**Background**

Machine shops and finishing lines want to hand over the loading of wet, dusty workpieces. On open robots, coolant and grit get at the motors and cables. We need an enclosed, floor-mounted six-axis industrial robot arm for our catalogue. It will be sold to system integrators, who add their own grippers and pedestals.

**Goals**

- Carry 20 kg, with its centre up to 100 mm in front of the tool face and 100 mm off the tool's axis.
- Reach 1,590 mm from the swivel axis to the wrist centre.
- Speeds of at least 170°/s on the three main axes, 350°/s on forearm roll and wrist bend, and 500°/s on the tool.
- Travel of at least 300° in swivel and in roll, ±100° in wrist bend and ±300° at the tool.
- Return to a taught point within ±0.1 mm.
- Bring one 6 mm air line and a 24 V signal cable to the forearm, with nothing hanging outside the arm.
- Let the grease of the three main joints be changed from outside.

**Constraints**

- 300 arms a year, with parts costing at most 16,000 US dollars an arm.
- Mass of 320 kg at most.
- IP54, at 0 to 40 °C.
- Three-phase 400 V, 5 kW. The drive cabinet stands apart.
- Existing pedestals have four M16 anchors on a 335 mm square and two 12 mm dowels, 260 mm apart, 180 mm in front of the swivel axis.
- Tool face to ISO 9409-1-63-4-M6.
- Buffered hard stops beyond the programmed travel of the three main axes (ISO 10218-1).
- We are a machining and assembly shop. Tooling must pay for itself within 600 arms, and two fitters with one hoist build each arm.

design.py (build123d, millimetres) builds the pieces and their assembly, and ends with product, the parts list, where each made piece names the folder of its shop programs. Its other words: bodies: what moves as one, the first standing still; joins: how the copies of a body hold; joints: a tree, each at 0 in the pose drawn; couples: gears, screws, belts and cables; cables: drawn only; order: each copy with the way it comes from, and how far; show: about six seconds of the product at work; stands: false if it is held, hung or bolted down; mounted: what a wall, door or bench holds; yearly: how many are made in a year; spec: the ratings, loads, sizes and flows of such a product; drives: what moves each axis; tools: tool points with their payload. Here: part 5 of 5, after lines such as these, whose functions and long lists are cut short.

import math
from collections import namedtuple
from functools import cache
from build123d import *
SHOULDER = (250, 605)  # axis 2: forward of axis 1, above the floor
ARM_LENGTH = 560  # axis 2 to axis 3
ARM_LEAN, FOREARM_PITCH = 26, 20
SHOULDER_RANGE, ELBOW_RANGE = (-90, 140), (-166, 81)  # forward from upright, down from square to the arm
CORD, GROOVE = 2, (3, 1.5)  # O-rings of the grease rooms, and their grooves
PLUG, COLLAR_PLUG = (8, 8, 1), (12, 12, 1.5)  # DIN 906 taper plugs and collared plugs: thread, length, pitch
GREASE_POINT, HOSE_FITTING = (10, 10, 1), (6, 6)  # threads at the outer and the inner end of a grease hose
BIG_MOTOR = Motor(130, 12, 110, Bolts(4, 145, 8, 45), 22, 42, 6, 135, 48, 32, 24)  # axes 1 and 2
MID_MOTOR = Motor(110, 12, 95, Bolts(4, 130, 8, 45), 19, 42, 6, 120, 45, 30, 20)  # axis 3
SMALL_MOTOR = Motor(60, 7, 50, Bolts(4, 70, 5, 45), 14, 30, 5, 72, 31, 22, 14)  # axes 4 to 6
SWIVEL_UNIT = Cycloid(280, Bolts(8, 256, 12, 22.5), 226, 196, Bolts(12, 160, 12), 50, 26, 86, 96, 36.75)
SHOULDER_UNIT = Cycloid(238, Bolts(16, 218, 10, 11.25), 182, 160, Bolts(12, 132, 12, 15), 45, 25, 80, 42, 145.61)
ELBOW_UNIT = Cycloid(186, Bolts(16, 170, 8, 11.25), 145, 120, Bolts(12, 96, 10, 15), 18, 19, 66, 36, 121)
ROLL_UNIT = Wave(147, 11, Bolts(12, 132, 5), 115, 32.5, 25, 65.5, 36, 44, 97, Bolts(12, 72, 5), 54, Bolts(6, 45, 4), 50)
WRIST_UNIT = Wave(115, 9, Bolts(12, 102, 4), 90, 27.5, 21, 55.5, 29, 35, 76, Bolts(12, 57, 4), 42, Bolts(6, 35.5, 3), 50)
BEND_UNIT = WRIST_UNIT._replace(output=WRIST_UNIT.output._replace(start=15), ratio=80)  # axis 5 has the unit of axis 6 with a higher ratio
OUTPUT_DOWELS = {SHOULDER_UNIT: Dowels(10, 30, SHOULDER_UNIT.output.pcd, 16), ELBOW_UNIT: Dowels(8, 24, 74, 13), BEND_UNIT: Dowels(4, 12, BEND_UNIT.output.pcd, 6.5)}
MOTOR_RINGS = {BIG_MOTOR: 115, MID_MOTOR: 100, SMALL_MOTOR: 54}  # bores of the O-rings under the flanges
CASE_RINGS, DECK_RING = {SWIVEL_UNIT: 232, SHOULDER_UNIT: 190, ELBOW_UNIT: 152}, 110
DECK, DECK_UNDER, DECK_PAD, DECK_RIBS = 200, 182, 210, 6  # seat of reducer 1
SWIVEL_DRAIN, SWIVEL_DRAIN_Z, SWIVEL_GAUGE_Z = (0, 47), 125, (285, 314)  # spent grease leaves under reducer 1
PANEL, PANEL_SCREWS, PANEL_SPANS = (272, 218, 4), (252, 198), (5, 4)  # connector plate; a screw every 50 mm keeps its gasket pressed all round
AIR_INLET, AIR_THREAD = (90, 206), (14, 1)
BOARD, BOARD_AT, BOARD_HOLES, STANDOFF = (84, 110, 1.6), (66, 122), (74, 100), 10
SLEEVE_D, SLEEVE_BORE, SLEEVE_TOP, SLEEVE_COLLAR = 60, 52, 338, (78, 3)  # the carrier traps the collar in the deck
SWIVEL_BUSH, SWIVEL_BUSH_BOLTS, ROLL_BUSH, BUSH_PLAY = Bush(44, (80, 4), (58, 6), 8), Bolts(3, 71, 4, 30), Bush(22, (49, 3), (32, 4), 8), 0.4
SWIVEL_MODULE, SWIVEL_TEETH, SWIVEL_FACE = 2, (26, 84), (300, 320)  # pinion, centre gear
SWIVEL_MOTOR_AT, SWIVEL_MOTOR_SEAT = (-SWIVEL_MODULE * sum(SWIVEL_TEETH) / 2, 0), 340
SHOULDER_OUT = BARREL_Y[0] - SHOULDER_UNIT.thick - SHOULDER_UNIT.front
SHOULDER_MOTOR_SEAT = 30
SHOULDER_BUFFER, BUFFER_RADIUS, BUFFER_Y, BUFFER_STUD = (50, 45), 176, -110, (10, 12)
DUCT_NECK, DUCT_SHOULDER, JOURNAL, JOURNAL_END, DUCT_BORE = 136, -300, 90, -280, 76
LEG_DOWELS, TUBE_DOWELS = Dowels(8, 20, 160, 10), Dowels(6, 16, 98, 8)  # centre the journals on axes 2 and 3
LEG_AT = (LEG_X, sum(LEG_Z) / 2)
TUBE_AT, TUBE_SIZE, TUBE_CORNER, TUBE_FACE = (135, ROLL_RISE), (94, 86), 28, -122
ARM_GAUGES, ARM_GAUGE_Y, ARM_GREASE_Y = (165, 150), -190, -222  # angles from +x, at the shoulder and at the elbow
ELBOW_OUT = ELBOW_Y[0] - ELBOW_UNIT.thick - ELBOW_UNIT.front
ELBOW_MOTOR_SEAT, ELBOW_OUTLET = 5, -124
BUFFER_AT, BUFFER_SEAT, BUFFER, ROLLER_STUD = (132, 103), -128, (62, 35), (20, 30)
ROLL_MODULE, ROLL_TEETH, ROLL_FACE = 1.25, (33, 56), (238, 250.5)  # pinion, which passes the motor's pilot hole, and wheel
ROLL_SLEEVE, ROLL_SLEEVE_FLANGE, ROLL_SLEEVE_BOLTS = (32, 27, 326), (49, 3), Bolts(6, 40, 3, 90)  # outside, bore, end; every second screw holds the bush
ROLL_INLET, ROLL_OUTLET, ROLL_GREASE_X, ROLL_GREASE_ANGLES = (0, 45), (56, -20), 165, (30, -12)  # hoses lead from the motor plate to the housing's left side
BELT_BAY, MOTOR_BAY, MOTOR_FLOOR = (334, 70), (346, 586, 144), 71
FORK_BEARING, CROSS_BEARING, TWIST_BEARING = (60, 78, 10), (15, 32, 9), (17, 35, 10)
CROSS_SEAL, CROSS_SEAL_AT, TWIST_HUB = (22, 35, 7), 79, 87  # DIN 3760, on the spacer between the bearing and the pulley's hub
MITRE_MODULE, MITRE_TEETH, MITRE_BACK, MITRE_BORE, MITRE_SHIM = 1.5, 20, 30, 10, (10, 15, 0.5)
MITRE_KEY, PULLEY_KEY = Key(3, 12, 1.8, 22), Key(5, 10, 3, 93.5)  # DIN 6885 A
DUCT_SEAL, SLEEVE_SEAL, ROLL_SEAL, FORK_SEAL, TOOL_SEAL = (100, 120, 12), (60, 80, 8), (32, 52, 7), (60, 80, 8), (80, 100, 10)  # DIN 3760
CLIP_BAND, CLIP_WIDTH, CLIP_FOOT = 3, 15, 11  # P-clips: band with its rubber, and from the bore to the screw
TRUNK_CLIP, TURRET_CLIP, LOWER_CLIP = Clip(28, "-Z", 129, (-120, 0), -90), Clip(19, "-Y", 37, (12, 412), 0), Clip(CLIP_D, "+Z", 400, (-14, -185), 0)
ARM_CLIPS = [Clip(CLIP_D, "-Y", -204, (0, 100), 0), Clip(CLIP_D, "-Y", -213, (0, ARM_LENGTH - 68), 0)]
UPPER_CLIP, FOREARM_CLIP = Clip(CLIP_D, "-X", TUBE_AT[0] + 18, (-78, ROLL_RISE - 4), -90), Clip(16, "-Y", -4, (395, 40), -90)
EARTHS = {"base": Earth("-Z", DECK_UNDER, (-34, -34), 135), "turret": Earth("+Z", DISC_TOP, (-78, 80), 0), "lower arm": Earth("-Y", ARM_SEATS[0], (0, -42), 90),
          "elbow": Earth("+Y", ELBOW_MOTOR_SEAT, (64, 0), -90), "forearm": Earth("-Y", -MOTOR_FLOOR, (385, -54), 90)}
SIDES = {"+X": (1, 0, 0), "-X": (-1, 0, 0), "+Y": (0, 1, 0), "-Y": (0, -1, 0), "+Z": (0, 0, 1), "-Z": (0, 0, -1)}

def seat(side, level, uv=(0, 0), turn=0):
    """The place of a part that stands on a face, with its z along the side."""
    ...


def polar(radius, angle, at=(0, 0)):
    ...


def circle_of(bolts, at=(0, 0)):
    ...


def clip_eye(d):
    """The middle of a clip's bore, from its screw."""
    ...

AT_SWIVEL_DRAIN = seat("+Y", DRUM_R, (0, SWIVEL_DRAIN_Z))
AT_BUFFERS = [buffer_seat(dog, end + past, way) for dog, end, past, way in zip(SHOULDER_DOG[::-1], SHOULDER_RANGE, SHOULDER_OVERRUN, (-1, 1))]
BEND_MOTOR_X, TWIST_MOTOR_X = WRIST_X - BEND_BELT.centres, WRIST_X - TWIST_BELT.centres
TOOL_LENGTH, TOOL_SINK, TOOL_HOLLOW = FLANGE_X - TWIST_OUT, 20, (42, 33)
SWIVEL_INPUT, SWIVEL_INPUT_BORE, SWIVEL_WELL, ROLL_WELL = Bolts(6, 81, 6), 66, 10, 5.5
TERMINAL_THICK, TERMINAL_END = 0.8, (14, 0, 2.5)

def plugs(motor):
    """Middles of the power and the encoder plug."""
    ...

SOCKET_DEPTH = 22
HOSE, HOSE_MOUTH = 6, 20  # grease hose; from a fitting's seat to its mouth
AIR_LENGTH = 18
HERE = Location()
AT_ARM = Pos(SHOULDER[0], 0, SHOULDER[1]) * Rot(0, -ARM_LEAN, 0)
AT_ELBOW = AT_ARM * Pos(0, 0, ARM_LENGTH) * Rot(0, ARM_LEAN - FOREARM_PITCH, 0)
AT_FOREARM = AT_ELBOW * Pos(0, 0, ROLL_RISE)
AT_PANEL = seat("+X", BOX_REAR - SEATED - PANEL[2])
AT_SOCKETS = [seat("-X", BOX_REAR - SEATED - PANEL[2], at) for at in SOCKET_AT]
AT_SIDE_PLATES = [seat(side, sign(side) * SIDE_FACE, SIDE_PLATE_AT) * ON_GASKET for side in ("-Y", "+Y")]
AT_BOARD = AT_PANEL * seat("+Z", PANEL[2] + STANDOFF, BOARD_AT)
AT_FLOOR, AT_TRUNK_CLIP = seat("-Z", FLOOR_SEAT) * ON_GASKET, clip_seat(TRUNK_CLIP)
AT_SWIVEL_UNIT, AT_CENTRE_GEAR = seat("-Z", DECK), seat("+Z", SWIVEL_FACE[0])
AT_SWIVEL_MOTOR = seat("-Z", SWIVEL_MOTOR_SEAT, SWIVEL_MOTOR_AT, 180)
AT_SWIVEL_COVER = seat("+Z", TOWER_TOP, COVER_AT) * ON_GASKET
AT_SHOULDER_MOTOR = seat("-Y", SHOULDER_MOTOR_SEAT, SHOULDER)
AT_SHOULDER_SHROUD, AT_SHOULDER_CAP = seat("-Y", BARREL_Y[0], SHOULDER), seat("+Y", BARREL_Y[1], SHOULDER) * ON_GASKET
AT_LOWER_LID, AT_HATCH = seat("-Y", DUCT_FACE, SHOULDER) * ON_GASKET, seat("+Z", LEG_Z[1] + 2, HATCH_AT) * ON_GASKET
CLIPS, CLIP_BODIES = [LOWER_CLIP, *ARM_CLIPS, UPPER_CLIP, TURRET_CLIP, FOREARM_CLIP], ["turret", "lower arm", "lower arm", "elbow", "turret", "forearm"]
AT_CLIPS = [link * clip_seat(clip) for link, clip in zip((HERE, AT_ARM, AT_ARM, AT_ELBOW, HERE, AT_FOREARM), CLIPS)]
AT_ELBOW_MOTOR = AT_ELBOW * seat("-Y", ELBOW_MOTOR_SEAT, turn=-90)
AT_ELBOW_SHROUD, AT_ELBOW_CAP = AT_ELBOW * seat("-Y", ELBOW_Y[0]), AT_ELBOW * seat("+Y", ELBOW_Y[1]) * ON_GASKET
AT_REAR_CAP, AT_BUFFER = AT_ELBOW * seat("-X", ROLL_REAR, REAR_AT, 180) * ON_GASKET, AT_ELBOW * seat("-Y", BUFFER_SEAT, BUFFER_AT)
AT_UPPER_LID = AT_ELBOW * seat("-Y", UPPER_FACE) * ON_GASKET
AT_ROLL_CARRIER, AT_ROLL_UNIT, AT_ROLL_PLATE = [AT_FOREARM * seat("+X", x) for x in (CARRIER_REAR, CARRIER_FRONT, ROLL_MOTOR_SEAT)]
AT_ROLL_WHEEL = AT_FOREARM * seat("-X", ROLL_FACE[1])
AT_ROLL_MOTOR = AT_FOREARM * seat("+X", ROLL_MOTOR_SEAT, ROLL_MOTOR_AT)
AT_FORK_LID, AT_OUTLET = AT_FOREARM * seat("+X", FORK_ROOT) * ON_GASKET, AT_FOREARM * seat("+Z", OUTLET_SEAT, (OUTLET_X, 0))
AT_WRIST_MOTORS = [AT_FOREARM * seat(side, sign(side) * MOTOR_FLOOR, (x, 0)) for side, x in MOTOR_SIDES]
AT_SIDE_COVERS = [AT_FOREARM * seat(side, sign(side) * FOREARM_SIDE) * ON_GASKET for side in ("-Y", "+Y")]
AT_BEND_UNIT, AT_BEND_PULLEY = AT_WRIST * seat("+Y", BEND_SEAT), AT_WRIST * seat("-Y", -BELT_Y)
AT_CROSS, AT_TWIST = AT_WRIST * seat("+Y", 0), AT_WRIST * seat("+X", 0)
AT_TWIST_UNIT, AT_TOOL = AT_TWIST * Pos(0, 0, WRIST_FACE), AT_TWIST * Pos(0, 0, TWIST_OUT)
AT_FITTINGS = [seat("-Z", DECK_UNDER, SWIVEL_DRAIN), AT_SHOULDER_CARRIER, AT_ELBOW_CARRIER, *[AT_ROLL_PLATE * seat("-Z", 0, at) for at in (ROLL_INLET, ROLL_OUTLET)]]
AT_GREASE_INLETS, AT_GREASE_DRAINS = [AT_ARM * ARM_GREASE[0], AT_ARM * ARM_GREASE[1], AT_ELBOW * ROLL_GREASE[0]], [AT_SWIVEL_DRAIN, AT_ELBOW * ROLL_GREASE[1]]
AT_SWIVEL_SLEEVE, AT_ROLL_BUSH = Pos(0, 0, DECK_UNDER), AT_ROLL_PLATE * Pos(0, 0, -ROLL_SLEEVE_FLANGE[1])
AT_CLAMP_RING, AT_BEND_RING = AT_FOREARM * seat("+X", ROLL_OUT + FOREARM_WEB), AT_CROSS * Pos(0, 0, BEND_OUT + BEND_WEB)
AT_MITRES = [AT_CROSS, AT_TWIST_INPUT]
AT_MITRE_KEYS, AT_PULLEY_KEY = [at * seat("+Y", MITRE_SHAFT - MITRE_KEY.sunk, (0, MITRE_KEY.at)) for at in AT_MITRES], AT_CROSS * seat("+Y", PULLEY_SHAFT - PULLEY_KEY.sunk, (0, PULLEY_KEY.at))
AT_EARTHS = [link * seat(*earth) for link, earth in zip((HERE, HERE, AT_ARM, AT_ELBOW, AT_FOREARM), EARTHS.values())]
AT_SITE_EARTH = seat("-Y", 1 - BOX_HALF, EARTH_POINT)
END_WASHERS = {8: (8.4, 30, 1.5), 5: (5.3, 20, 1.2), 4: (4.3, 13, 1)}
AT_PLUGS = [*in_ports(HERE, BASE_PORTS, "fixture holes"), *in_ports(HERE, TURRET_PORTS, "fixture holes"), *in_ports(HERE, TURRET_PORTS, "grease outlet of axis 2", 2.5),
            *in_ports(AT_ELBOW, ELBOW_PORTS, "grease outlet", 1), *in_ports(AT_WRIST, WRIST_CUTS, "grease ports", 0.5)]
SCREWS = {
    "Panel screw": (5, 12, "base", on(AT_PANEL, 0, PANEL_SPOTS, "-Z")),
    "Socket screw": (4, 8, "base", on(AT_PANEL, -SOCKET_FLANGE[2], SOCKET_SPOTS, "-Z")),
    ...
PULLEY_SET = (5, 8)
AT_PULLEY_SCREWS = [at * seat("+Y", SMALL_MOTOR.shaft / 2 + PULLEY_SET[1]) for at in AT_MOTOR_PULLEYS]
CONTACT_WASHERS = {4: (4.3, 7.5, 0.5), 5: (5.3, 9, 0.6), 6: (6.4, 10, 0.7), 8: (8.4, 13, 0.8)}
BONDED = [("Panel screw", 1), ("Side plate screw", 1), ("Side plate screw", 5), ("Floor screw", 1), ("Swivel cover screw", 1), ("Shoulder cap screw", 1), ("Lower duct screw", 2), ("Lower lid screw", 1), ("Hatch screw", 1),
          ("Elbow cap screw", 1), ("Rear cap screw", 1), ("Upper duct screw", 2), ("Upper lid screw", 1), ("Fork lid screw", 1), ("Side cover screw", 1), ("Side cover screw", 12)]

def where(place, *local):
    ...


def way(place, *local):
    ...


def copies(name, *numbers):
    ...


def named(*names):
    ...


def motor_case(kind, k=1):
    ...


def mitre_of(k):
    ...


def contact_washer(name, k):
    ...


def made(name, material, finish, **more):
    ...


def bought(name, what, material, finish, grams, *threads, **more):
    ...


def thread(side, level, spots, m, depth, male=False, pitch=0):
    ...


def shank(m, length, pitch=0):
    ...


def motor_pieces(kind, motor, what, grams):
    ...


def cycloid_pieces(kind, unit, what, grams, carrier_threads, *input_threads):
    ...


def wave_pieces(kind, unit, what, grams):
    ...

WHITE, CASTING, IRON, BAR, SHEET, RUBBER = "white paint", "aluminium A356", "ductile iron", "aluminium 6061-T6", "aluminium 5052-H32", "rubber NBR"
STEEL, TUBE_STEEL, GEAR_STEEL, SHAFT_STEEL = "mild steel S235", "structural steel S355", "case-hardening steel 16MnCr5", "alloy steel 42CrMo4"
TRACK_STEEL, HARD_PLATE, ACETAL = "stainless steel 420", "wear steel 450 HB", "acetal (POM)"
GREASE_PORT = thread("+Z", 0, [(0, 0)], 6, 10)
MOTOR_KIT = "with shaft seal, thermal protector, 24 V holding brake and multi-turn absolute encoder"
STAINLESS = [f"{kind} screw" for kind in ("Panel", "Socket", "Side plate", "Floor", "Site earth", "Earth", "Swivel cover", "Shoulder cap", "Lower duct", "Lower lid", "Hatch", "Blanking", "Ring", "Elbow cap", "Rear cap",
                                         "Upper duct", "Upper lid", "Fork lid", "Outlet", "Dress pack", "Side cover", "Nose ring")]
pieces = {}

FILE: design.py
for entry in [
    *[made(name, IRON, WHITE) for name in ("Base", "Turret")],
    *[made(name, CASTING, WHITE) for name in ("Swivel motor cover", "Shoulder motor cap", "Shoulder shroud", "Lower duct", "Lower arm", "Elbow housing", "Elbow motor cap", "Elbow rear cap", "Upper duct", "Forearm", "Forearm cover", "Wrist body")],
    *[made(name, BAR, WHITE) for name in ("Upper duct lid", "Shoulder hub ring", "Elbow hub ring", "Elbow shroud", "Roll carrier")],
    *[made(name, SHEET, WHITE) for name in ("Side plate", "Lower duct lid", "Duct hatch", "Blanking plate", "Fork lid", "Floor plate")],
    *[made(name, BAR, "aluminium") for name in ("Bend carrier", "Bearing carrier", "Bearing keeper", "Roll motor plate")],
    made("Connector plate", STEEL, WHITE),
    *[made(name, STEEL, "zinc steel") for name in ("Motor plate", "Bearing retainer")],
    made("Stop pin", TUBE_STEEL, "zinc steel"),
    *[made(f"{kind} sleeve", SHAFT_STEEL, "blackened steel") for kind in ("Swivel", "Roll")],
    *[made(f"{kind} sleeve bush", ACETAL, "black plastic") for kind in ("Swivel", "Roll")],
    *[made(name, TRACK_STEEL, "bright steel") for name in ("Seal track", "Pulley spacer")],
    *[made(name, HARD_PLATE, "blackened steel") for name in ("Clamp ring", "Shoulder clamp ring", "Elbow clamp ring", "Bend clamp ring")],
    *[made(f"{kind} gasket", RUBBER, "white rubber") for kind in ("Side", "Panel", "Floor", "Swivel cover", "Shoulder cap", "Hatch", "Lower lid", "Elbow cap", "Rear cap", "Upper lid", "Fork lid", "Forearm")],
    made("Trunnion", SHAFT_STEEL, "zinc steel"),
    *[made(name, GEAR_STEEL, "grey steel") for name in ("Swivel pinion", "Centre gear", "Roll pinion", "Roll wheel")],
    *[made(name, SHAFT_STEEL, "bright steel") for name in ("Cross shaft", "Twist shaft")],
    made("Nose ring", BAR, "#222224 paint"),
    made("Tool flange", SHAFT_STEEL, "blackened steel"),
    made("Battery board", "FR4", "green"),
    motor_pieces("Large", BIG_MOTOR, f"AC servo motor 130 frame, 400 V 3 kW, 9.55 N m at 3000 rpm, 5000 rpm at most, {MOTOR_KIT}", 10500),
    motor_pieces("Elbow", MID_MOTOR, f"AC servo motor 110 frame, 400 V 1.5 kW, 4.77 N m at 3000 rpm, 5000 rpm at most, {MOTOR_KIT}", 6200),
    motor_pieces("Small", SMALL_MOTOR, f"AC servo motor 60 frame, 400 V 400 W, 1.27 N m at 3000 rpm, 6000 rpm at most, {MOTOR_KIT}", 1700),
    cycloid_pieces("Swivel", SWIVEL_UNIT, "cycloidal reducer, hollow, size 150, 36.75 to 1, 1470 N m, with seal and main bearings for a tilting moment of 4900 N m, 9800 N m momentary", (9000, 16000, 2100), [], thread("-Z", DECK - SWIVEL_FACE[0], circle_of(SWIVEL_INPUT), 6, 14)),
    cycloid_pieces("Shoulder", SHOULDER_UNIT, "cycloidal reducer, size 125, 145.61 to 1, 1225 N m, with main bearings, seal, two dowel holes and input gear", (5500, 9400, 1500), GREASE_PORT),
    cycloid_pieces("Elbow", ELBOW_UNIT, "cycloidal reducer, size 60, 121 to 1, 600 N m, with main bearings, seal, two dowel holes and input gear", (3500, 5600, 1000), GREASE_PORT),
    wave_pieces("Roll", ROLL_UNIT, "high-torque strain wave reducer, size 32, ratio 50, 99 N m, hollow shaft, sealed crossed roller output with register", (3060, 900, 400)),
    wave_pieces("Bend", BEND_UNIT, "high-torque strain wave reducer, size 25, ratio 80, 82 N m, 178 N m peak, hollow shaft, sealed crossed roller output with register and two dowel holes", (1500, 450, 200)),
    wave_pieces("Wrist", WRIST_UNIT, "high-torque strain wave reducer, size 25, ratio 50, 51 N m, hollow shaft, sealed crossed roller output with register", (1500, 450, 200)),
    bought("Small pulley", "timing pulley HTD 5M, 30 teeth, 9 mm belt, two flanges, bore 14, keyway", "aluminium 6061", "aluminium", 70, thread("+Y", 21, [(0, 0)], 5, 14)),
    bought("Twist pulley", "timing pulley HTD 5M, 30 teeth, 9 mm belt, no flanges, short hub, bore 14, keyway", "aluminium 6061", "aluminium", 55),
    bought("Bend pulley", "timing pulley HTD 5M, 32 teeth, 9 mm belt, no flanges, bolted hub", "aluminium 6061", "aluminium", 85),
    bought("Bend belt", "timing belt round-tooth 5 mm, 9 wide, endless, 575 long, 115 teeth", "rubber", "black rubber", 18, flexible=True),
    bought("Twist belt", "timing belt round-tooth 5 mm, 9 wide, endless, 750 long, 150 teeth", "rubber", "black rubber", 24, flexible=True),
    bought("Mitre gear", "hardened and ground mitre gear, module 1.5, 20 teeth, bore 10, keyway", "alloy steel", "grey steel", 55),
    *[bought(f"{kind} key", f"parallel key DIN 6885 A {key.width} x {key.width} x {key.length}", "steel", "bright steel", grams) for kind, key, grams in (("Mitre", MITRE_KEY, 0.8), ("Twist pulley", PULLEY_KEY, 1.8))],
    bought("Mitre shim", "shim ring {} x {} x {}, chosen in steps of 0.05".format(*MITRE_SHIM), "steel", "bright steel", 0.4),
    *[bought(f"Fork bearing {ring}", "sealed thin section ball bearing {} x {} x {}".format(*FORK_BEARING), "bearing steel", "bright steel", 52) for ring in ("outer", "inner")],
    *[{f"{kind} bearing {ring}": {"bought": f"BEARING {number}"}} for kind, number in (("Cross", 6002), ("Twist", 6003)) for ring in ("outer", "inner")],
    *[bought(name, "rotary shaft seal {} x {} x {}, type A, nbr".format(*seal), RUBBER, "black rubber", grams)
      for name, seal, grams in (("Sleeve seal", SLEEVE_SEAL, 30), ("Duct seal", DUCT_SEAL, 65), ("Roll seal", ROLL_SEAL, 16), ("Fork seal", FORK_SEAL, 30), ("Flange seal", TOOL_SEAL, 45))],
    bought("Cross shaft seal", "rotary shaft seal {} x {} x {}, type A, fkm".format(*CROSS_SEAL), "rubber FKM", "black rubber", 8),  # 6 m/s at the lip
    {f"{kind} O-ring": {"bought": f"ORING {bore}x{CORD}", "material": RUBBER} for kind, bore in (
        ("Deck", DECK_RING), ("Swivel", CASE_RINGS[SWIVEL_UNIT]), ("Shoulder", CASE_RINGS[SHOULDER_UNIT]), ("Elbow", CASE_RINGS[ELBOW_UNIT]),
        ("Large motor", MOTOR_RINGS[BIG_MOTOR]), ("Elbow motor", MOTOR_RINGS[MID_MOTOR]), ("Roll motor", MOTOR_RINGS[SMALL_MOTOR]))},
    bought("Power socket", "rectangular panel connector size 24B with levers and flange gasket, 36 contacts and earth, 500 V 25 A, coding pin right", "aluminium", WHITE, 420),
    bought("Signal socket", "rectangular panel connector size 24B with levers and flange gasket, 36 contacts, 50 V 5 A, coding pin left", "aluminium", WHITE, 420),
    bought("User outlet", "angled panel outlet, 17 contacts 24 V 2 A and one 6 mm air coupling, with flange gasket and cap", "aluminium", WHITE, 180),
    bought("Air inlet", "bulkhead union M14 x 1 with sealing face, for 6 mm air tube, 10 bar", "brass", "nickel", 28, shank(AIR_THREAD[0], AIR_LENGTH, AIR_THREAD[1])),
    bought("Air inlet nut", "thin nut M14 x 1 of the bulkhead union", "brass", "nickel", 3, thread("+Z", 4, [(0, 0)], AIR_THREAD[0], 4, pitch=AIR_THREAD[1])),
    bought("Standoff", "hexagon standoff M3 x 10, male and female", "brass", "brass", 2, shank(3, PANEL[2]), thread("+Z", STANDOFF, [(0, 0)], 3, 6)),
    bought("Grease nipple", "grease nipple M6, DIN 71412 A, straight", "steel", "zinc steel", 3, shank(6, 5.5)),
    bought("Hose fitting", "straight push-in fitting M6 for 6 mm grease hose, 80 bar", "brass", "nickel", 7, shank(*HOSE_FITTING)),
    bought("Grease inlet", "wall fitting M10 x 1 with grease nipple, swivelling push-in end for 6 mm hose", "brass", "nickel", 12, shank(*GREASE_POINT)),
    bought("Grease drain", "wall fitting M10 x 1 with screw cap, swivelling push-in end for 6 mm hose", "brass", "nickel", 15, shank(*GREASE_POINT)),
    bought("Taper plug", "taper screw plug M8 x 1, DIN 906, hexagon socket 4", "steel", "zinc steel", 2.5, shank(*PLUG)),
    bought("Test plug", "screw plug M12 x 1.5 with collar and seal, DIN 908, hexagon socket 6", "steel", "zinc steel", 13, shank(*COLLAR_PLUG)),
    bought("Breather", "breather plug M12 x 1.5 with membrane and seal, hexagon socket 6", "PA6", "black plastic", 3, shank(*COLLAR_PLUG)),
    bought("Earth terminal", "bare crimp ring terminal M5 for a 2.5 mm2 earth wire", "copper", "tin", 1.2),
    *[bought(f"{kind} clip", f"P-clip cable clamp {clip.d} mm, band {CLIP_WIDTH} wide, rubber-lined steel, M5", "steel", "zinc steel", grams)
      for kind, clip, grams in (("Trunk", TRUNK_CLIP, 21), ("Cable", LOWER_CLIP, 17), ("Turret", TURRET_CLIP, 15), ("Forearm", FOREARM_CLIP, 13))],
    bought("Elbow buffer", "polyurethane stop roller 62 x 35, 92 Shore A, on a steel pin with M20 stud", "polyurethane", "white plastic", 290, shank(*ROLLER_STUD)),
    bought("Shoulder buffer", "polyurethane bump stop 50 x 45, 92 Shore A, with M10 stud", "polyurethane", "white plastic", 130, shank(*BUFFER_STUD)),
    bought("Stop sleeve", "polyurethane spring sleeve 25 x 40 x 42, 92 Shore A", "polyurethane", "white plastic", 39),
    *[bought(f"{kind} washer", "large washer {} x {} x {}".format(*END_WASHERS[m]), "steel", "zinc steel", grams) for kind, m, grams in (("Swivel pinion", 8, 8), ("Roll pinion", 5, 3), ("Twist pulley", 5, 3), ("Mitre", 4, 0.9))],
    *[bought(f"M{m} contact washer", "toothed contact washer {} x {} x {}".format(*size), "stainless steel", "stainless steel", round(m**2 / 140, 2)) for m, size in CONTACT_WASHERS.items()],
    {f"{kind} duct dowel": {"bought": f"ISO2338 {dowels.d}x{dowels.length}"} for kind, dowels in (("Lower", LEG_DOWELS), ("Upper", TUBE_DOWELS))},
    *[bought(f"{kind} output dowel", "hardened dowel pin {} m6 x {}, steel, ISO 8734".format(*OUTPUT_DOWELS[unit]), "hardened steel, 60 HRC", "ground steel", grams)
      for kind, unit, grams in (("Shoulder", SHOULDER_UNIT, 18.5), ("Elbow", ELBOW_UNIT, 9.5), ("Bend", BEND_UNIT, 1.2))],
    {f"{kind} washer": {"bought": f"ISO7089 M{m}"} for kind, m in (("Site earth", 8), ("Motor plate", 5))},
    {"Pulley set screw": {"bought": "ISO4026 M{}x{}".format(*PULLEY_SET)}},
    {name: {"bought": f"ISO4762 M{m}x{length}", "finish": "stainless steel" if name in STAINLESS else "blackened steel"} for name, (m, length, *_) in SCREWS.items()},
]:
    pieces.update(entry)

SHOULDER_DOWELS, ELBOW_DOWELS, BEND_DOWELS = [copies(f"{kind} output dowel", 1, 2) for kind in ("Shoulder", "Elbow", "Bend")]
bodies = {
    "base": named("Base", "Swivel reducer carrier"),
    "turret": named("Turret", "Swivel reducer case", "Swivel O-ring", "Sleeve seal", *motor_case("Large", 1), *motor_case("Large", 2), *copies("Large motor O-ring", 1, 2), "Swivel motor cover", "Swivel cover gasket",
                    "Test plug", "Grease nipple", *copies("Taper plug", 7, 8, 9), "Shoulder reducer case", "Shoulder O-ring", "Shoulder shroud", *copies("Shoulder buffer", 1, 2), "Shoulder motor cap", "Shoulder cap gasket",
                    "Lower duct", *copies("Lower duct dowel", 1, 2), "Seal track-1", "Lower duct lid", "Lower lid gasket", "Duct hatch", "Hatch gasket", "Blanking plate", "Cable clip-1", "Turret clip", "Earth terminal-2"),
    "swivel input": named("Swivel reducer input", "Centre gear"),
    "swivel rotor": named("Large motor rotor-1", "Swivel pinion", "Swivel pinion washer"),

    "lower arm": named("Lower arm", "Shoulder reducer carrier", "Elbow reducer carrier", "Shoulder clamp ring", "Elbow clamp ring", *SHOULDER_DOWELS, *ELBOW_DOWELS, "Shoulder hub ring", "Elbow hub ring",
                       *copies("Duct seal", 1, 2), *copies("Cable clip", 2, 3), *copies("Hose fitting", 2, 3), *copies("Grease inlet", 1, 2), "Earth terminal-3"),
    "shoulder rotor": named("Large motor rotor-2", "Shoulder reducer input"),
    "elbow": named("Elbow housing", "Elbow reducer case", "Elbow O-ring", "Elbow shroud", *motor_case("Elbow"), "Elbow motor O-ring", "Elbow motor cap", "Elbow cap gasket", "Elbow rear cap", "Rear cap gasket",
                   "Elbow buffer", "Breather", "Upper duct", *copies("Upper duct dowel", 1, 2), "Seal track-2", "Upper duct lid", "Upper lid gasket", "Cable clip-4", "Roll carrier", "Roll reducer case", "Roll motor plate",
                   "Roll sleeve", "Roll sleeve bush", *motor_case("Small", 1), "Roll motor O-ring", *copies("Hose fitting", 4, 5), "Grease inlet-3", "Grease drain-2", "Taper plug-10", "Earth terminal-4"),
    "elbow rotor": named("Elbow motor rotor", "Elbow reducer input"),
    "roll input": named("Roll reducer input", "Roll wheel"),
    "roll rotor": named("Small motor rotor-1", "Roll pinion", "Roll pinion washer"),
    "forearm": named("Forearm", "Clamp ring", "Roll reducer output", "Roll seal", "Fork lid", "Fork lid gasket", "User outlet", *copies("Forearm cover", 1, 2), *copies("Forearm gasket", 1, 2), *copies("Motor plate", 1, 2),
                     *copies("Motor plate washer", *range(1, 9)), *motor_case("Small", 2), *motor_case("Small", 3), "Bend belt", "Twist belt", "Bend carrier", "Bend reducer case", "Bearing carrier", "Fork seal",
                     "Fork bearing outer", "Bearing retainer", "Forearm clip", "Earth terminal-5"),
    "bend input": named("Bend reducer input", "Bend pulley"),
    "bend rotor": named("Small motor rotor-2", "Small pulley-1", "Pulley set screw-1"),
    "twist rotor": named("Small motor rotor-3", "Small pulley-2", "Pulley set screw-2"),
    "wrist": named("Wrist body", *copies("Taper plug", 11, 12), "Bend reducer output", "Bend clamp ring", *BEND_DOWELS, "Trunnion", "Fork bearing inner", *copies("Cross bearing outer", 1, 2), "Bearing keeper",
                   "Cross shaft seal", "Twist bearing outer", "Wrist reducer case", "Nose ring", "Flange seal"),
    "cross shaft": named("Cross shaft", *copies("Cross bearing inner", 1, 2), *mitre_of(1), "Pulley spacer", "Twist pulley", "Twist pulley key", "Twist pulley washer"),
    "twist input": named("Wrist reducer input", "Twist shaft", "Twist bearing inner", *mitre_of(2)),
    "flange": named("Wrist reducer output", "Tool flange"),
}
for name, (_, _, owner, places) in SCREWS.items():
    for copy, body in zip(copies(name), [owner] * len(places) if isinstance(owner, str) else owner):
        bodies[body].append(copy)
for name, k in BONDED:
    bodies[SCREWS[name][2]].append(contact_washer(name, k))


def hinge(name, parent, body, place, travel=None):
    return {"name": name, "type": "hinge", "on": parent, "moves": body, "at": where(place), "axis": way(place), **({"range": travel} if travel else {})}


def spindle(body, parent, place):
    return hinge(body, parent, body, place)


def couple(follows, drive, follower, driver, **how):
    return {"follows": follows, "drive": drive, "between": named(follower, driver), **how}


def drive(joint, kind, k, rated, peak, speed, **more):
    return {"joint": joint, "by": [f"{kind} motor stator-{k}", f"{kind} motor rotor-{k}"], "rated": rated, "peak": peak, "speed": speed, "brake": True, **more}


# ---- Order of assembly
def put(names, place=None, side="+Z", travel=0, **more):
    step = {"put": named(*([names] if isinstance(names, str) else names)), **more}
    return {**step, "from": way(place, *SIDES[side]), "travel": travel} if place is not None else step


def fasten(name, travel=0, numbers=()):
    m, length, _, places = SCREWS[name]
    return put(copies(name, *numbers), places[numbers[0] - 1 if numbers else 0], travel=length + 5 + travel)


def round_corner(name, numbers, link, *moves):
    """Screws that come in from the side, behind a duct."""
    path = [[0, -SCREWS[name][1] - 4, 0], *[way(link, *move) for move in moves]]
    return [*[put(contact_washer(name, k), path=path) for k in numbers if (name, k) in BONDED], put(copies(name, *numbers), path=path)]


def bond(name, travel=0, numbers=()):
    """The screws of a cover, after the contact washer of one of them."""
    k = next(k for screw, k in BONDED if screw == name and (not numbers or k in numbers))
    return [put(contact_washer(name, k), SCREWS[name][3][k - 1], travel=travel + 20), fasten(name, travel + 1, numbers)]


def group(name, *steps):
    return {"group": name, "steps": list(steps)}


def unit_of(kind, k=1, middle="carrier"):
    return [f"{kind} reducer {part}-{k}" for part in ("case", middle, "input")]


def motor_of(kind, k=1):
    return [*motor_case(kind, k), f"{kind} motor rotor-{k}"]


def bearing_of(kind, k=1):
    return [f"{kind} bearing {ring}-{k}" for ring in ("outer", "inner")]


def wrist_motor(k, kind):
    at, four = AT_WRIST_MOTORS[k - 1], range(4 * k - 3, 4 * k + 1)
    return [group(f"{kind} motor", put(motor_of("Small", k + 1)), put(f"Motor plate-{k}", at, travel=40), fasten(f"{kind} motor screw", 120), put(f"Small pulley-{k}", at, travel=40), put(f"Pulley set screw-{k}", AT_PULLEY_SCREWS[k - 1], travel=50)),
            put(f"@{kind} motor", at, travel=180), put(copies("Motor plate washer", *four), at, travel=30), fasten("Motor plate screw", 30, four),
            put(f"{kind} belt", in_place="wound")]  # an endless belt is laid over the motor's pulley, slid onto the flangeless one, and tensioned in the plate's slots


def mitre(k):
    (shim, key, gear, washer), at = mitre_of(k), AT_MITRES[k - 1]
    return [put(shim, at, "-Z", 25), put(key, AT_MITRE_KEYS[k - 1], travel=60), put(gear, at, "-Z", 25), put(washer, at, "-Z", 10), fasten("Mitre screw", 5, (k,))]


def geared_motor(kind, motor, at):
    """The reducer's input gear is drawn onto the motor's shaft, and goes in with the motor."""
    return group(f"{kind.lower()} motor", put(motor), put(f"{kind} reducer input", at, travel=45), fasten(f"{kind} draw bolt", 30))


def earth(k, travel):
    return [put(f"Earth terminal-{k}", AT_EARTHS[k - 1], travel=travel), fasten("Earth screw", travel, (k,))]


def plug(travel, *numbers):
    return put(copies("Taper plug", *numbers), AT_PLUGS[numbers[0] - 1], travel=travel)


def cover(gasket, lid, place, travel):
    return [put(gasket, place, travel=travel), put(lid, place, travel=travel)]


order = [
    put("Base"), put("Swivel sleeve", HERE, travel=135), put("Deck O-ring", HERE, travel=145), plug(110, *range(1, 7)),
    group("stop", put("Stop pin"), put("Stop sleeve", HERE, "-Z", 90)), put("@stop", HERE, travel=90), put("Site earth washer", AT_SITE_EARTH, travel=70), fasten("Site earth screw", 60),
    group("swivel reducer", put(unit_of("Swivel")), put("Centre gear", HERE, travel=20), fasten("Centre gear screw")),
    group("turret", put("Turret"), put("Sleeve seal", HERE, "-Z", 70), put("Swivel O-ring", HERE, "-Z", 20), put("@swivel reducer", HERE, "-Z", 60), fasten("Swivel case bolt", 50)),
    put("@turret", HERE, travel=160), fasten("Swivel carrier bolt", 130), *earth(1, 190), put("Swivel sleeve bush", HERE, "-Z", 360), fasten("Swivel bush screw", 170),
    put("Hose fitting-1", HERE, "-Z", 200), put("Grease drain-1", AT_SWIVEL_DRAIN, travel=30),
    put("Grease nipple", HERE, travel=180), plug(180, 7, 8), plug(30, 9), put("Test plug", HERE, "-Y", 80), *earth(2, 170), put(copies("Lower duct dowel", 1, 2), HERE, "-Y", 30),
    put("Turret clip", path=[[0, -20, 0], [0, 0, 130]]), fasten("Clip screw", 190, (5,)),
    put("Shoulder buffer-1", AT_BUFFERS[0], travel=60), put("Shoulder buffer-2", AT_BUFFERS[1], travel=60),
    group("swivel motor", put(motor_of("Large", 1)), put("Swivel pinion", AT_SWIVEL_MOTOR, travel=45), put("Swivel pinion washer", AT_SWIVEL_MOTOR, travel=10), fasten("Swivel pinion screw")),
    put("Large motor O-ring-1", HERE, travel=160), put("@swivel motor", HERE, travel=220), fasten("Swivel motor screw", 220),
    put("Shoulder O-ring", HERE, "-Y", 60), put(unit_of("Shoulder")[:2], HERE, "-Y", 140), fasten("Shoulder case bolt", 50), put("Shoulder shroud", HERE, "-Y", 90), fasten("Shoulder shroud screw", 70),
    geared_motor("Shoulder", motor_of("Large", 2), AT_SHOULDER_MOTOR), put("Large motor O-ring-2", HERE, "+Y", 70), put("@shoulder motor", HERE, "+Y", 240), fasten("Shoulder motor screw", 220),
    put(SHOULDER_DOWELS, HERE, "-Y", 30), put("Lower arm", HERE, "-Y", 100), put("Shoulder clamp ring", HERE, "-Y", 110), fasten("Shoulder carrier bolt", 100), put("Hose fitting-2", HERE, "-Y", 150), *earth(3, 110),
    group("roll reducer", put(unit_of("Roll", 1, "output")), put("Roll wheel", AT_ROLL_WHEEL, travel=20), fasten("Roll wheel screw")),
    group("roll motor", put("Roll motor plate"), put("Roll sleeve", AT_FOREARM, "-X", 120), fasten("Roll sleeve screw", 10), put("Roll sleeve bush", AT_FOREARM, "-X", 130), fasten("Roll bush screw", 10),
          put(copies("Hose fitting", 4, 5), AT_FOREARM, "-X", 30), put("Roll motor O-ring", AT_FOREARM, "-X", 30),
          put(motor_of("Small", 1), AT_FOREARM, "-X", 55), fasten("Roll motor screw", 120), put("Roll pinion", AT_FOREARM, "+X", 120), put("Roll pinion washer", AT_FOREARM, "+X", 100), fasten("Roll pinion screw", 90)),
    group("roll drive", put("Roll carrier"), put("@roll reducer", AT_FOREARM, "+X", 70), fasten("Roll case screw", 15), put("@roll motor", AT_FOREARM, "-X", 120), fasten("Roll plate screw", 130)),
    geared_motor("Elbow", motor_of("Elbow"), AT_ELBOW_MOTOR),
    group("elbow", put("Elbow housing"), put("Elbow O-ring", HERE, "-Y", 20), put(unit_of("Elbow")[:2], HERE, "-Y", 160), fasten("Elbow case bolt", 30), put("Elbow shroud", HERE, "-Y", 60), fasten("Elbow shroud screw", 30),
          put(ELBOW_DOWELS, HERE, "-Y", 30), plug(30, 10), *earth(4, 100), put("Elbow motor O-ring", HERE, "+Y", 100), put("@elbow motor", HERE, "+Y", 250), fasten("Elbow motor screw", 200),
          put("Elbow buffer", HERE, "-Y", 80), put("Breather", AT_ELBOW, "-Z", 40), put(copies("Upper duct dowel", 1, 2), HERE, "-Y", 30),
          put("Cable clip-4", path=[way(AT_ELBOW, -100, 0, 0), way(AT_ELBOW, 0, 50, 0), way(AT_ELBOW, -130, 0, 0)]), fasten("Clip screw", 210, (4,)),
          put("@roll drive", AT_FOREARM, "+X", 200), fasten("Roll carrier screw", 40), put("Grease inlet-3", AT_GREASE_INLETS[2], travel=30), put("Grease drain-2", AT_GREASE_DRAINS[1], travel=30)),
    put("@elbow", HERE, "+Y", 80), put("Elbow clamp ring", HERE, "-Y", 100), fasten("Elbow carrier bolt", 100), put("Hose fitting-3", HERE, "-Y", 150), put(copies("Grease inlet", 1, 2), AT_GREASE_INLETS[0], travel=30),
    group("forearm", put("Forearm"), put("Roll seal", AT_FOREARM, "-X", 50)), put("@forearm", AT_FOREARM, "+X", 60), put("Clamp ring", AT_CLAMP_RING, travel=520), fasten("Roll output screw", 520),
    put("Forearm clip", path=[[0, -5, 0], way(AT_FOREARM, 0, 0, -45), [0, -100, 0]]), fasten("Clip screw", 100, (6,)), *earth(5, 40),
    *cover("Fork lid gasket", "Fork lid", AT_FORK_LID, 260), *bond("Fork lid screw", 250),
    group("wrist body", put("Wrist body"), plug(20, 11, 12)), put("@wrist body", AT_FOREARM, "+X", 180),
    group("bend drive", put("Bend carrier"), put(unit_of("Bend", 1, "output"), HERE, "+Y", 50), fasten("Bend case screw", 15), put(BEND_DOWELS, HERE, "+Y", 15), put("Bend pulley", HERE, "-Y", 20), fasten("Bend pulley screw", 15)),
    put("@bend drive", HERE, "-Y", 80), fasten("Bend carrier screw", 15), put("Bend clamp ring", HERE, "+Y", 120), fasten("Bend output screw", 120),
    group("twist drive", put(unit_of("Wrist", 1, "output")), put("Twist shaft", AT_TWIST, "-Z", 20), fasten("Twist shaft screw", 55), put(bearing_of("Twist"), AT_TWIST, "-Z", 45), *mitre(2)),
    put("@twist drive", AT_TWIST, travel=110), fasten("Twist case screw", 15),
    group("cross shaft", put("Cross shaft"), put(bearing_of("Cross", 1), HERE, "-Y", 40), put(bearing_of("Cross", 2), HERE, "+Y", 50)),
    group("keeper", put("Bearing keeper"), put("Cross shaft seal", HERE, "+Y", 15)),
    group("trunnion", put("Trunnion"), put("@cross shaft", HERE, "+Y", 85), put("@keeper", HERE, "+Y", 40), fasten("Keeper screw", 30), put("Pulley spacer", HERE, "+Y", 35), *mitre(1),
          put("Twist pulley key", AT_PULLEY_KEY, travel=60), put("Twist pulley", HERE, "+Y", 35), put("Twist pulley washer", HERE, "+Y", 15), fasten("Twist pulley screw", 5)),
    put("@trunnion", HERE, "+Y", 100), fasten("Trunnion screw", 55),
    group("bearing carrier", put("Bearing carrier"), put("Fork seal", HERE, "-Y", 20), put(bearing_of("Fork"), HERE, "+Y", 40), put("Bearing retainer", HERE, "+Y", 25), fasten("Retainer screw", 15)),
    put("@bearing carrier", HERE, "+Y", 60), fasten("Bearing carrier screw", 15),
    put("Tool flange", AT_TWIST, travel=20), fasten("Tool flange screw", 20),
    group("nose", put("Nose ring"), put("Flange seal", AT_TWIST, "-Z", 55)), put("@nose", AT_TWIST, travel=75), fasten("Nose ring screw", 25),
    *wrist_motor(1, "Bend"), *wrist_motor(2, "Twist"),
    put("User outlet", AT_OUTLET, travel=20), fasten("Outlet screw", 55), fasten("Dress pack screw"),
    put("Cable clip-2", path=[[0, -15, 0], way(AT_ARM, 0, 0, -30), [0, -85, 0]]), put("Cable clip-3", path=[[0, -15, 0], way(AT_ARM, 0, 0, 30), [0, -85, 0]]), fasten("Clip screw", 90, (2, 3)),
    group("shoulder ring", put("Shoulder hub ring"), put("Duct seal-1", HERE, "-Y", 20)), put("@shoulder ring", HERE, "-Y", 20),
    group("elbow ring", put("Elbow hub ring"), put("Duct seal-2", HERE, "-Y", 20)), put("@elbow ring", HERE, "-Y", 20), fasten("Ring screw", 10),
    group("lower duct", put("Lower duct"), put("Seal track-1", HERE, "+Y", 30), put("Cable clip-1", HERE, travel=90), fasten("Clip screw", 90, (1,))), put("@lower duct", HERE, "-Y", 200),
    *bond("Lower duct screw", 0, (2, 3)), *round_corner("Lower duct screw", (1, 4), HERE, (0, 0, 120), (-300, 0, 0)),
    group("upper duct", put("Upper duct"), put("Seal track-2", HERE, "+Y", 30)), put("@upper duct", HERE, "-Y", 200),
    *round_corner("Upper duct screw", (1, 4), AT_ELBOW, (200, 0, 0)), *round_corner("Upper duct screw", (2, 3), AT_ELBOW, (-250, 0, 0)),
    group("panel", put("Connector plate"), put(["Power socket", "Signal socket"], HERE, "-X", 35), fasten("Socket screw", 60), put("Air inlet", HERE, "-X", 85), put("Air inlet nut", HERE, "+X", 30),
          put(copies("Standoff", 1, 2, 3, 4), HERE, "+X", 30), put("Battery board", HERE, "+X", 25), fasten("Board screw", 10)),
    put("Panel gasket", HERE, "-X", 20), put("@panel", HERE, "-X", 50), *bond("Panel screw", 60),
    put("Trunk clip", HERE, "-Z", 150), fasten("Trunk clip screw", 140), *cover("Floor gasket", "Floor plate", AT_FLOOR, 25), *bond("Floor screw", 10),
    *cover("Side gasket-1", "Side plate-1", AT_SIDE_PLATES[0], 15), *bond("Side plate screw", 0, (1, 2, 3, 4)), *cover("Side gasket-2", "Side plate-2", AT_SIDE_PLATES[1], 15), *bond("Side plate screw", 0, (5, 6, 7, 8)),
    *cover("Swivel cover gasket", "Swivel motor cover", AT_SWIVEL_COVER, 90), *bond("Swivel cover screw", 75), *cover("Shoulder cap gasket", "Shoulder motor cap", AT_SHOULDER_CAP, 180), *bond("Shoulder cap screw", 200),
    *cover("Elbow cap gasket", "Elbow motor cap", AT_ELBOW_CAP, 130), *bond("Elbow cap screw", 130), *cover("Rear cap gasket", "Elbow rear cap", AT_REAR_CAP, 20), *bond("Rear cap screw", 80),
    *cover("Hatch gasket", "Duct hatch", AT_HATCH, 15), *bond("Hatch screw"), *cover("Lower lid gasket", "Lower duct lid", AT_LOWER_LID, 15), *bond("Lower lid screw"), put("Blanking plate", HERE, "-Y", 15), fasten("Blanking screw"),
    *cover("Upper lid gasket", "Upper duct lid", AT_UPPER_LID, 15), *bond("Upper lid screw"),
    *cover("Forearm gasket-1", "Forearm cover-1", AT_SIDE_COVERS[0], 30), *bond("Side cover screw", 10, range(1, 12)),
    *cover("Forearm gasket-2", "Forearm cover-2", AT_SIDE_COVERS[1], 30), *bond("Side cover screw", 10, range(12, 23)),
]

# ---- Harness
# Motor power: from the cabinet's six drives, 3 x 400 V, behind its fuses and the drives' own overcurrent trips, through the power socket.
#   Each lead has three phases, earth and a brake pair: axes 1 and 2, 6.5 A (20 A peak), 1.5 mm2; axis 3, 3.5 A (11 A peak), 1 mm2;
#   axes 4 to 6, 1.3 A (4 A peak), 0.5 mm2. The plugs on the motors have cord grips. The motors' heat leaves by their flanges into the castings.
# Earth: a 2.5 mm2 lead from the power socket's earth contact to each housing that these leads pass, since bearings conduct no fault current.
#   Ducts and covers are bonded by a contact washer under one screw each. The site's lead goes on a bare face, under the M8 screw on the base.
# Brakes: 24 V from the cabinet, 3.3 A in all, one output an axis, in the motor's power lead. The cabinet's two-channel stop
#   circuit cuts the drives and these outputs, so that the springs close the brakes.
# Encoders: 5 V, 0.9 A from the cabinet, through the signal socket and the link lead to the battery board, then one lead an axis
#   (5 V, 0 V, a data pair, battery) from the board's plugs J1 to J6. The windings' thermistors report through the encoders.
# Encoder memory: 3.6 V, 0.3 mA from the lithium cell on the battery board; a resistor limits a short to 36 mA, and a diode stops charging.
#   A 0.22 F capacitor holds it up for 7 minutes while the cell is changed.
# User services: 17 cores, 24 V 2 A, from the signal socket to the user outlet.
# Twist: the leads are rated for 360 degrees a metre each way. They are clipped on both sides of axes 1 to 4, with a slack loop in the base
#   and one in the elbow housing; the free lengths of 0.64 to 0.94 m take 170 to 255 degrees a metre.
BOARD_PLUGS = [(x, y) for y in (34, 18, 2) for x in (-18, 18)]  # J1 to J6
BOARD_LINK, BOARD_PLUG_TOP = (0, -14), 9
# Where each lead lies in a bundle, as radius and angle. The leads are packed, fill 0.73 to 0.8 of each clip, and press a few tenths into its rubber.
TRUNK_LAY = {"power 1": (9.3, 46), "power 2": (9.3, -63), "power 3": (4.7, 157), "power 4": (11.5, 166), "power 5": (7.1, -8), "power 6": (6.6, -132), "encoder 1": (11.8, 7),
             "encoder 2": (11.8, -24), "encoder 3": (2.1, 17), "encoder 4": (11.8, -127), "encoder 5": (11.7, -168), "encoder 6": (11.8, -103), "earth 2": (12.4, 81), "earth 3": (12.5, 114),
             "earth 4": (12.5, -148), "earth 5": (3.1, -94), "user": (8.4, 100), "air": (11.3, 137)}
TURRET_LAY = {"power 1": (5, 90), "power 2": (5, -90), "encoder 1": (7.5, 19), "encoder 2": (7.5, -20), "earth 2": (7.9, -171)}
LEG_LAY = {"power 3": (2, 14), "power 4": (8.5, 159), "power 5": (8.5, -13), "power 6": (4.9, -134), "encoder 3": (8.8, 22), "encoder 4": (8.8, -102), "encoder 5": (8.8, -165),
           "encoder 6": (8.8, -69), "earth 3": (9.5, 90), "earth 4": (9.5, -137), "earth 5": (9.5, -42), "user": (8.3, 60), "air": (6.2, 117)}
ARM_LAY = {name: spot for name, spot in LEG_LAY.items() if name != "earth 3"}
ROLL_LAY = {"power 5": (5.5, -8), "power 6": (5.5, -119), "encoder 5": (5.8, -174), "encoder 6": (5.8, -63), "earth 5": (0.2, -68), "user": (5.3, 57), "air": (5.3, 126)}


def via(body, place, at, heading):
    return body, Vector(where(place, *at)), Vector(way(place, *heading)).normalized()


def gripped(body, place, clip, heading=1):
    """Straight through a clip, from one edge of its band to the other."""
    return [via(body, place, clip_eye(clip.d) + Vector(0, s * heading * CLIP_WIDTH / 2, 0), (0, heading, 0)) for s in (-1, 1)]


def through_clip(k, heading=1):
    return gripped(CLIP_BODIES[k], AT_CLIPS[k], CLIPS[k], heading)


def bundled(*stretches):
    """Gives each point of the stretches (path, lay) its lay and two ways across it, which do not twist from one point to the next."""
    out, side = [], Vector(0, -1, 0)
    for path, lay in stretches:
        for body, at, heading in path:
            if out and (bend := out[-1][2].cross(heading)).length > 1e-6:
                side = side.rotate(Axis((0, 0, 0), bend), out[-1][2].get_angle(heading))
            out.append((body, at, heading, side, heading.cross(side), lay))
    return out


def strand(bundle, name):
    """The way of one lead, as far as it runs in the bundle."""
    return [(body, at + a * u + b * v, heading) for body, at, heading, a, b, lay in bundle if name in lay for u, v in [polar(*lay[name])]]


BASE_WAY, LEG_WAY, DUCT_WAY = TRUNK_CLIP.level - clip_eye(TRUNK_CLIP.d).Z, LEG_AT[1], -349
THROUGH_BASE = [
    *gripped("base", AT_TRUNK_CLIP, TRUNK_CLIP),
    *[via("base", HERE, (x, y, BASE_WAY), heading) for x, y, heading in ((-100, 0, (1, 0, 0)), (-30, -60, (0.16, -1, 0)), (40, -120, (1, 0, 0)), (70, -120, (1, 0, 0)), (130, -60, (0, 1, 0)), (70, 0, (-1, 0, 0)))],
    via("base", AT_SWIVEL_SLEEVE, (0, 0, -SWIVEL_BUSH.flange[1] - SWIVEL_BUSH.nose[1]), (0, 0, 1)), via("turret", HERE, (0, 0, SLEEVE_TOP + SWIVEL_BUSH.beyond), (0, 0, 1))]
THROUGH_LEG = [
    via("turret", HERE, (-8, -64, LEG_WAY), (-0.1, -1, 0)), *through_clip(0, -1), via("turret", HERE, (-20, -275, LEG_WAY), (0, -1, 0)), via("turret", HERE, (40, -345, LEG_WAY + 5), (1, 0, 0.15)),
    via("turret", HERE, (SHOULDER[0] - 50, DUCT_WAY, SHOULDER[1] - 103), (0.67, 0, 0.74)), via("turret", HERE, (SHOULDER[0] - 24, DUCT_WAY, SHOULDER[1] - 48), (0.45, 0, 0.9)), via("turret", HERE, (SHOULDER[0], DUCT_SHOULDER + 5, SHOULDER[1]), (0, 1, 0))]
THROUGH_ARM = [
    via("lower arm", AT_ARM, (0, ARM_CLIPS[0].level - 16, 60), (0, 0.15, 1)), *through_clip(1), *through_clip(2), via("elbow", AT_ELBOW, (0, JOURNAL_END - 10, 0), (0, -1, 0)),
    via("elbow", AT_ELBOW, (20, DUCT_WAY, 58), (0.35, 0, 0.94)), via("elbow", AT_ELBOW, (TUBE_AT[0] - 38, DUCT_WAY, TUBE_AT[1] - 42), (0.67, 0, 0.74)), via("elbow", AT_ELBOW, (TUBE_AT[0], -292, TUBE_AT[1]), (0, 1, 0)), *through_clip(3)]
THROUGH_ROLL = [
    *[via("elbow", AT_FOREARM, at, heading) for at, heading in (((TUBE_AT[0], 10, 24), (0, 1, 0.1)), ((80, 72, 26), (-1, 0, 0)), ((40, 72, 20), (-1, 0, -0.15)), ((4, 36, 9), (0, -1, -0.2)), ((40, 0, 0), (1, 0, 0)))],
    via("elbow", AT_ROLL_BUSH, (0, 0, -ROLL_BUSH.flange[1] - ROLL_BUSH.nose[1]), (0, 0, 1)), via("forearm", AT_FOREARM, (ROLL_SLEEVE[2] + ROLL_BUSH.beyond, 0, 0), (1, 0, 0)), *through_clip(5)]
TO_TURRET = bundled((THROUGH_BASE, TRUNK_LAY), (through_clip(4), TURRET_LAY))
UP_THE_ARM = bundled((THROUGH_BASE, TRUNK_LAY), (THROUGH_LEG, LEG_LAY), (THROUGH_ARM, ARM_LAY), (THROUGH_ROLL, ROLL_LAY))


def in_harness(name):
    return strand(TO_TURRET if name in TURRET_LAY else UP_THE_ARM, name)


def to_plug(body, place, motor, which, side):
    """Ends on that side of a motor's power (0) or encoder (1) plug."""
    out = Vector(SIDES[side])
    return via(body, place, plugs(motor)[which] + out * motor.plug / 2, -out)


def from_socket(k, u, v):
    return via("base", AT_SOCKETS[k], (u, v, -SOCKET_DEPTH), (0, 0, -1))


def from_board(spot):
    return via("base", AT_BOARD, (*spot, BOARD[2] + BOARD_PLUG_TOP), (0, 0, 1))


def lead(d, finish, *points):
    return {"d": d, "finish": finish, "through": [[body, [round(v, 2) for v in at], [round(v, 4) for v in heading]] for body, at, heading in points]}


def motor_leads(axis, d, *runs):
    starts = from_socket(0, 0, 42 - 14 * axis), from_board(BOARD_PLUGS[axis - 1])
    return [lead(size, finish, start, *in_harness(f"{kind} {axis}"), *run) for kind, size, finish, start, run in zip(("power", "encoder"), (d, 5), ("orange plastic", "green plastic"), starts, runs)]


def earth_lead(k, *run):
    return lead(3.6, "#8fb31d plastic", from_socket(0, 5 * k - 15, 46), *in_harness(f"earth {k}"), *run, via(list(EARTHS)[k - 1], AT_EARTHS[k - 1], TERMINAL_END, (-1, 0, 0)))


def hose(body, fitting, outer, *run):
    return lead(HOSE, "white plastic", via(body, fitting, (0, 0, HOSE_MOUTH), (0, 0, 1)), *run, via(body, outer, (0, 0, -HOSE_MOUTH), (0, 0, 1)))


def over_motor(y, k):
    """The slack of a lead of motor 6: forward over the motor and back to its plug."""
    side = math.copysign(1, y - FOREARM_CLIP.level + clip_eye(FOREARM_CLIP.d).Z)
    return [via("forearm", AT_FOREARM, (450, y - 40 * side, 52 + 12 * k), (1, 0, 0)), via("forearm", AT_FOREARM, (470, y - 20 * side, 56 + 8 * k), (0, side, 0)), via("forearm", AT_FOREARM, (450, y, 56), (-1, 0, -0.2)),
            to_plug("forearm", AT_WRIST_MOTORS[1], SMALL_MOTOR, k, "-Y")]


cables = [
    earth_lead(1, via("base", HERE, (-180, -66, 145), (1, 0, 0)), via("base", HERE, (-78, -75, 158), (0.8, 0.55, 0.25))),
    earth_lead(2, via("turret", HERE, (-6, 56, 452), (-0.3, 1, 0)), via("turret", HERE, (-14, 80, 420), (0, 0, -1)), via("turret", HERE, (-30, 80, 352), (-0.7, 0, -0.7))),
    earth_lead(3, via("lower arm", AT_ARM, (0, -215, -8), (0, 1, -0.4))),
    earth_lead(4, via("elbow", AT_ELBOW, (96, -44, 208), (-0.8, 0.2, -0.55)), via("elbow", AT_ELBOW, (62, 14, 70), (0, 0.1, -1))),
    earth_lead(5, via("forearm", AT_FOREARM, (425, -38, 46), (0, -1, 0)), via("forearm", AT_FOREARM, (402, -60, 30), (-0.6, -0.45, -0.65)),
               via("forearm", AT_FOREARM, (385, -MOTOR_FLOOR - 3, -12), (0, 0, -1))),
    *motor_leads(1, 10, [via("turret", HERE, (12, 30, 480), (0, 0, 1)), via("turret", HERE, (-10.5, 8, 512), (-1, -1, 0)), via("turret", HERE, (-33, -14.4, 480), (0, 0, -1)),
                     to_plug("turret", AT_SWIVEL_MOTOR, BIG_MOTOR, 0, "-Z")],
                 [via("turret", HERE, (-20, 30, 485), (-0.5, -0.3, 0.8)), to_plug("turret", AT_SWIVEL_MOTOR, BIG_MOTOR, 1, "+Z")]),
    *motor_leads(2, 10, *[[via("turret", HERE, (60, y + 10, 463), (1, -0.1, 0.25)), via("turret", HERE, (138 - k * 8, y + 14, 555 + k * 22), (0.35, 0.2, 0.9)),
                           via("turret", HERE, (164, 85, 591 + k * 28), (0.15, 1, 0)), to_plug("turret", AT_SHOULDER_MOTOR, BIG_MOTOR, k, "+Z")] for k, y in enumerate((4, 18))]),
    *motor_leads(3, 8, *[[via("elbow", AT_ELBOW, (88 + 6 * k, -34, 200 - 8 * k), (-0.85, 0.15, -0.5)), via("elbow", AT_ELBOW, (24 * k - 4, 8, 112), (-0.25, 0.65, -0.7)),
                          via("elbow", AT_ELBOW, (24 * k - 12, 62, 72), (0, 1, -0.25)), to_plug("elbow", AT_ELBOW_MOTOR, MID_MOTOR, k, "+Z")] for k in (0, 1)]),
    *motor_leads(4, 5.5, *[[to_plug("elbow", AT_ROLL_MOTOR, SMALL_MOTOR, k, "+Y")] for k in (0, 1)]),
    *motor_leads(5, 5.5, *[[via("forearm", AT_FOREARM, (470, y, 44), (1, 0, 0)), to_plug("forearm", AT_WRIST_MOTORS[0], SMALL_MOTOR, k, "+Y")] for k, y in enumerate((-14, 30))]),
    *motor_leads(6, 5.5, *[over_motor(y, k) for k, y in enumerate((16, -44))]),
    *[lead(6, finish, start, *in_harness(name), via("forearm", AT_FOREARM, (470, y, 50), (1, 0, 0.2)), via("forearm", AT_OUTLET, (0, y, 0), (0, 0, 1)))
      for name, finish, start, y in (("user", "grey plastic", from_socket(1, 0, -30), -4), ("air", "blue plastic", via("base", AT_PANEL, (*AIR_INLET, AIR_LENGTH), (0, 0, 1)), 4))],
    lead(7, "green plastic", from_socket(1, 0, 14), via("base", HERE, (-228, 22, 108), (0, 1, 0)), (*from_board(BOARD_LINK)[:2], Vector(-1, 0, 0))),
    hose("base", AT_FITTINGS[0], AT_GREASE_DRAINS[0], via("base", HERE, (0, 85, SWIVEL_DRAIN_Z), (0, 1, 0))),
    *[hose("lower arm", AT_FITTINGS[k + 1], AT_GREASE_INLETS[k], via("lower arm", AT_ARM, (-38, ARM_GREASE_Y, z), (-1, 0, 0))) for k, z in enumerate((0, ARM_LENGTH))],
    hose("elbow", AT_FITTINGS[3], AT_GREASE_INLETS[2], via("elbow", AT_FOREARM, (ROLL_GREASE_X, 36, ROLL_INLET[1] - 5), (0, 1, -0.1))),
    hose("elbow", AT_FITTINGS[4], AT_GREASE_DRAINS[1]),
]

product = {
    "name": "Enclosed six-axis industrial robot arm, 20 kg",
    "yearly": 300,
    "pieces": pieces,
    "bodies": bodies,
    # Screws and plugs, except those that earth something, are set with threadlocker, which also seals the threads that run through a wall.
    # The machined joints that have no gasket or O-ring (duct flanges, hub rings, roll carrier, plate and sleeve, wrist, bearing keeper) get flange sealant. Neither is a piece or a join
    "joins": [*[[*named(a, b), "press"] for a, b in [
        ("Swivel sleeve", "Base"), ("Sleeve seal", "Turret"), ("Duct seal-1", "Shoulder hub ring"), ("Duct seal-2", "Elbow hub ring"), ("Roll seal", "Forearm"), ("Fork seal", "Bearing carrier"), ("Flange seal", "Nose ring"),
        ("Cross shaft seal", "Bearing keeper"), ("Fork bearing outer", "Bearing carrier"), ("Cross bearing inner-1", "Cross shaft"), ("Cross bearing inner-2", "Cross shaft"), ("Twist bearing inner", "Twist shaft"),
        *[(f"{kind} output dowel-{k}", f"{kind} reducer {part}") for kind, part in (("Shoulder", "carrier"), ("Elbow", "carrier"), ("Bend", "output")) for k in (1, 2)],
        *[(f"{kind} duct dowel-{k}", housing) for kind, housing in (("Lower", "Turret"), ("Upper", "Elbow housing")) for k in (1, 2)]]],
        *[[*named(a, b), "glue"] for a, b in [("Seal track-1", "Lower duct"), ("Seal track-2", "Upper duct"), ("Stop pin", "Base")]]],  # retaining compound

    "joints": [
        hinge("swivel", "base", "turret", Pos(0, 0, DECK), [-170, 170]),
        hinge("shoulder", "turret", "lower arm", AT_ARM * seat("+Y", SHOULDER_OUT), [end + ARM_LEAN for end in SHOULDER_RANGE]),
        hinge("elbow", "lower arm", "elbow", AT_ELBOW * seat("+Y", ELBOW_OUT), [end + FOREARM_PITCH - ARM_LEAN for end in ELBOW_RANGE]),
        hinge("roll", "elbow", "forearm", AT_ROLL_UNIT, [-180, 180]),
        hinge("bend", "forearm", "wrist", AT_CROSS, [-125, 125]),
        hinge("twist", "wrist", "flange", AT_TOOL, [-360, 360]),
        spindle("swivel input", "turret", AT_CENTRE_GEAR),
        spindle("swivel rotor", "turret", seat("+Z", SWIVEL_MOTOR_SEAT, SWIVEL_MOTOR_AT)),
        spindle("shoulder rotor", "turret", seat("+Y", SHOULDER_MOTOR_SEAT, SHOULDER)),
        spindle("elbow rotor", "elbow", AT_ELBOW * seat("+Y", ELBOW_MOTOR_SEAT)),
        spindle("roll input", "elbow", AT_ROLL_UNIT),
        spindle("roll rotor", "elbow", AT_ROLL_MOTOR),
        spindle("bend input", "forearm", AT_BEND_UNIT),
        spindle("bend rotor", "forearm", AT_FOREARM * seat("+Y", 0, (BEND_MOTOR_X, 0))),
        spindle("twist input", "wrist", AT_TWIST_UNIT),
        spindle("cross shaft", "wrist", AT_CROSS),
        spindle("twist rotor", "forearm", AT_WRIST_MOTORS[1]),
    ],
    "couples": [
        couple("swivel input", "swivel", "Swivel reducer input", "Swivel reducer carrier", ratio=-SWIVEL_UNIT.ratio, unit=True),
        couple("swivel rotor", "swivel input", "Swivel pinion", "Centre gear", ratio=-SWIVEL_TEETH[1] / SWIVEL_TEETH[0]),
        couple("shoulder rotor", "shoulder", "Shoulder reducer input", "Shoulder reducer carrier", ratio=SHOULDER_UNIT.ratio, unit=True),
        couple("elbow rotor", "elbow", "Elbow reducer input", "Elbow reducer carrier", ratio=-ELBOW_UNIT.ratio, unit=True),
        couple("roll input", "roll", "Roll reducer input", "Roll reducer output", ratio=-ROLL_UNIT.ratio, unit=True),
        couple("roll rotor", "roll input", "Roll pinion", "Roll wheel", ratio=-ROLL_TEETH[1] / ROLL_TEETH[0]),
        couple("bend input", "bend", "Bend reducer input", "Bend reducer output", ratio=-BEND_UNIT.ratio, unit=True),
        couple("bend rotor", "bend input", "Small pulley-1", "Bend pulley", belt="Bend belt-1"),
        couple("twist input", "twist", "Wrist reducer input", "Wrist reducer output", ratio=-WRIST_UNIT.ratio, unit=True),
        couple("cross shaft", "twist input", "Mitre gear-1", "Mitre gear-2", ratio=-1),
        # The belt of axis 6 passes axis 5, so its motor also turns once for each turn of the bend; the couple leaves that out
        couple("twist rotor", "cross shaft", "Small pulley-2", "Twist pulley", belt="Twist belt-1"),
    ],
    # Rated and peak torque: the motor's (three times rated at its peak) through the gearing, at 85 % on axes 1 to 3 and 70 % in the wrist,
    # or the reducer's own limit where that is less. The drive of axis 1 is set to 85 % of its motor's peak.
    "drives": [
        drive("swivel", "Large", 1, 960, 2450, 197),
        drive("shoulder", "Large", 2, 1180, 3060, 190),
        drive("elbow", "Elbow", 1, 490, 1470, 210),
        drive("roll", "Small", 1, 75, 226, 410),
        drive("bend", "Small", 2, 75, 178, 410),
        drive("twist", "Small", 3, 44, 127, 620, **{"with": "bend"}),
    ],
    "tools": [{"on": "Tool flange-1", "at": where(AT_TOOL, 0, 0, TOOL_LENGTH), "payload_kg": 20}],
    "cables": cables,
    "order": order,
    "show": [
        {"move": {"swivel": -50, "shoulder": 62, "elbow": -12, "bend": 58}, "seconds": 1.3},
        {"move": {"shoulder": 80, "elbow": -14, "bend": 44, "twist": 180}, "seconds": 0.7},
        {"move": {"swivel": 15, "shoulder": 25, "elbow": -25, "roll": 90, "bend": -70}, "seconds": 1.3},
        {"move": {"swivel": 125, "shoulder": 76, "elbow": -20, "roll": 0, "bend": 54, "twist": -180}, "seconds": 1.5},
        {"move": {"swivel": 0, "shoulder": 0, "elbow": 0, "bend": 0, "twist": 0}, "seconds": 1.5},
    ],
    "stands": False,
    "mounted": ["Base-1"],
    "spec": {"grams": 255000, "volts": 400, "watts": 5000, "ip": 54, "mates": [["Tool flange-1", "PCD 63"], ["Base-1", "holes 335"]]},
}
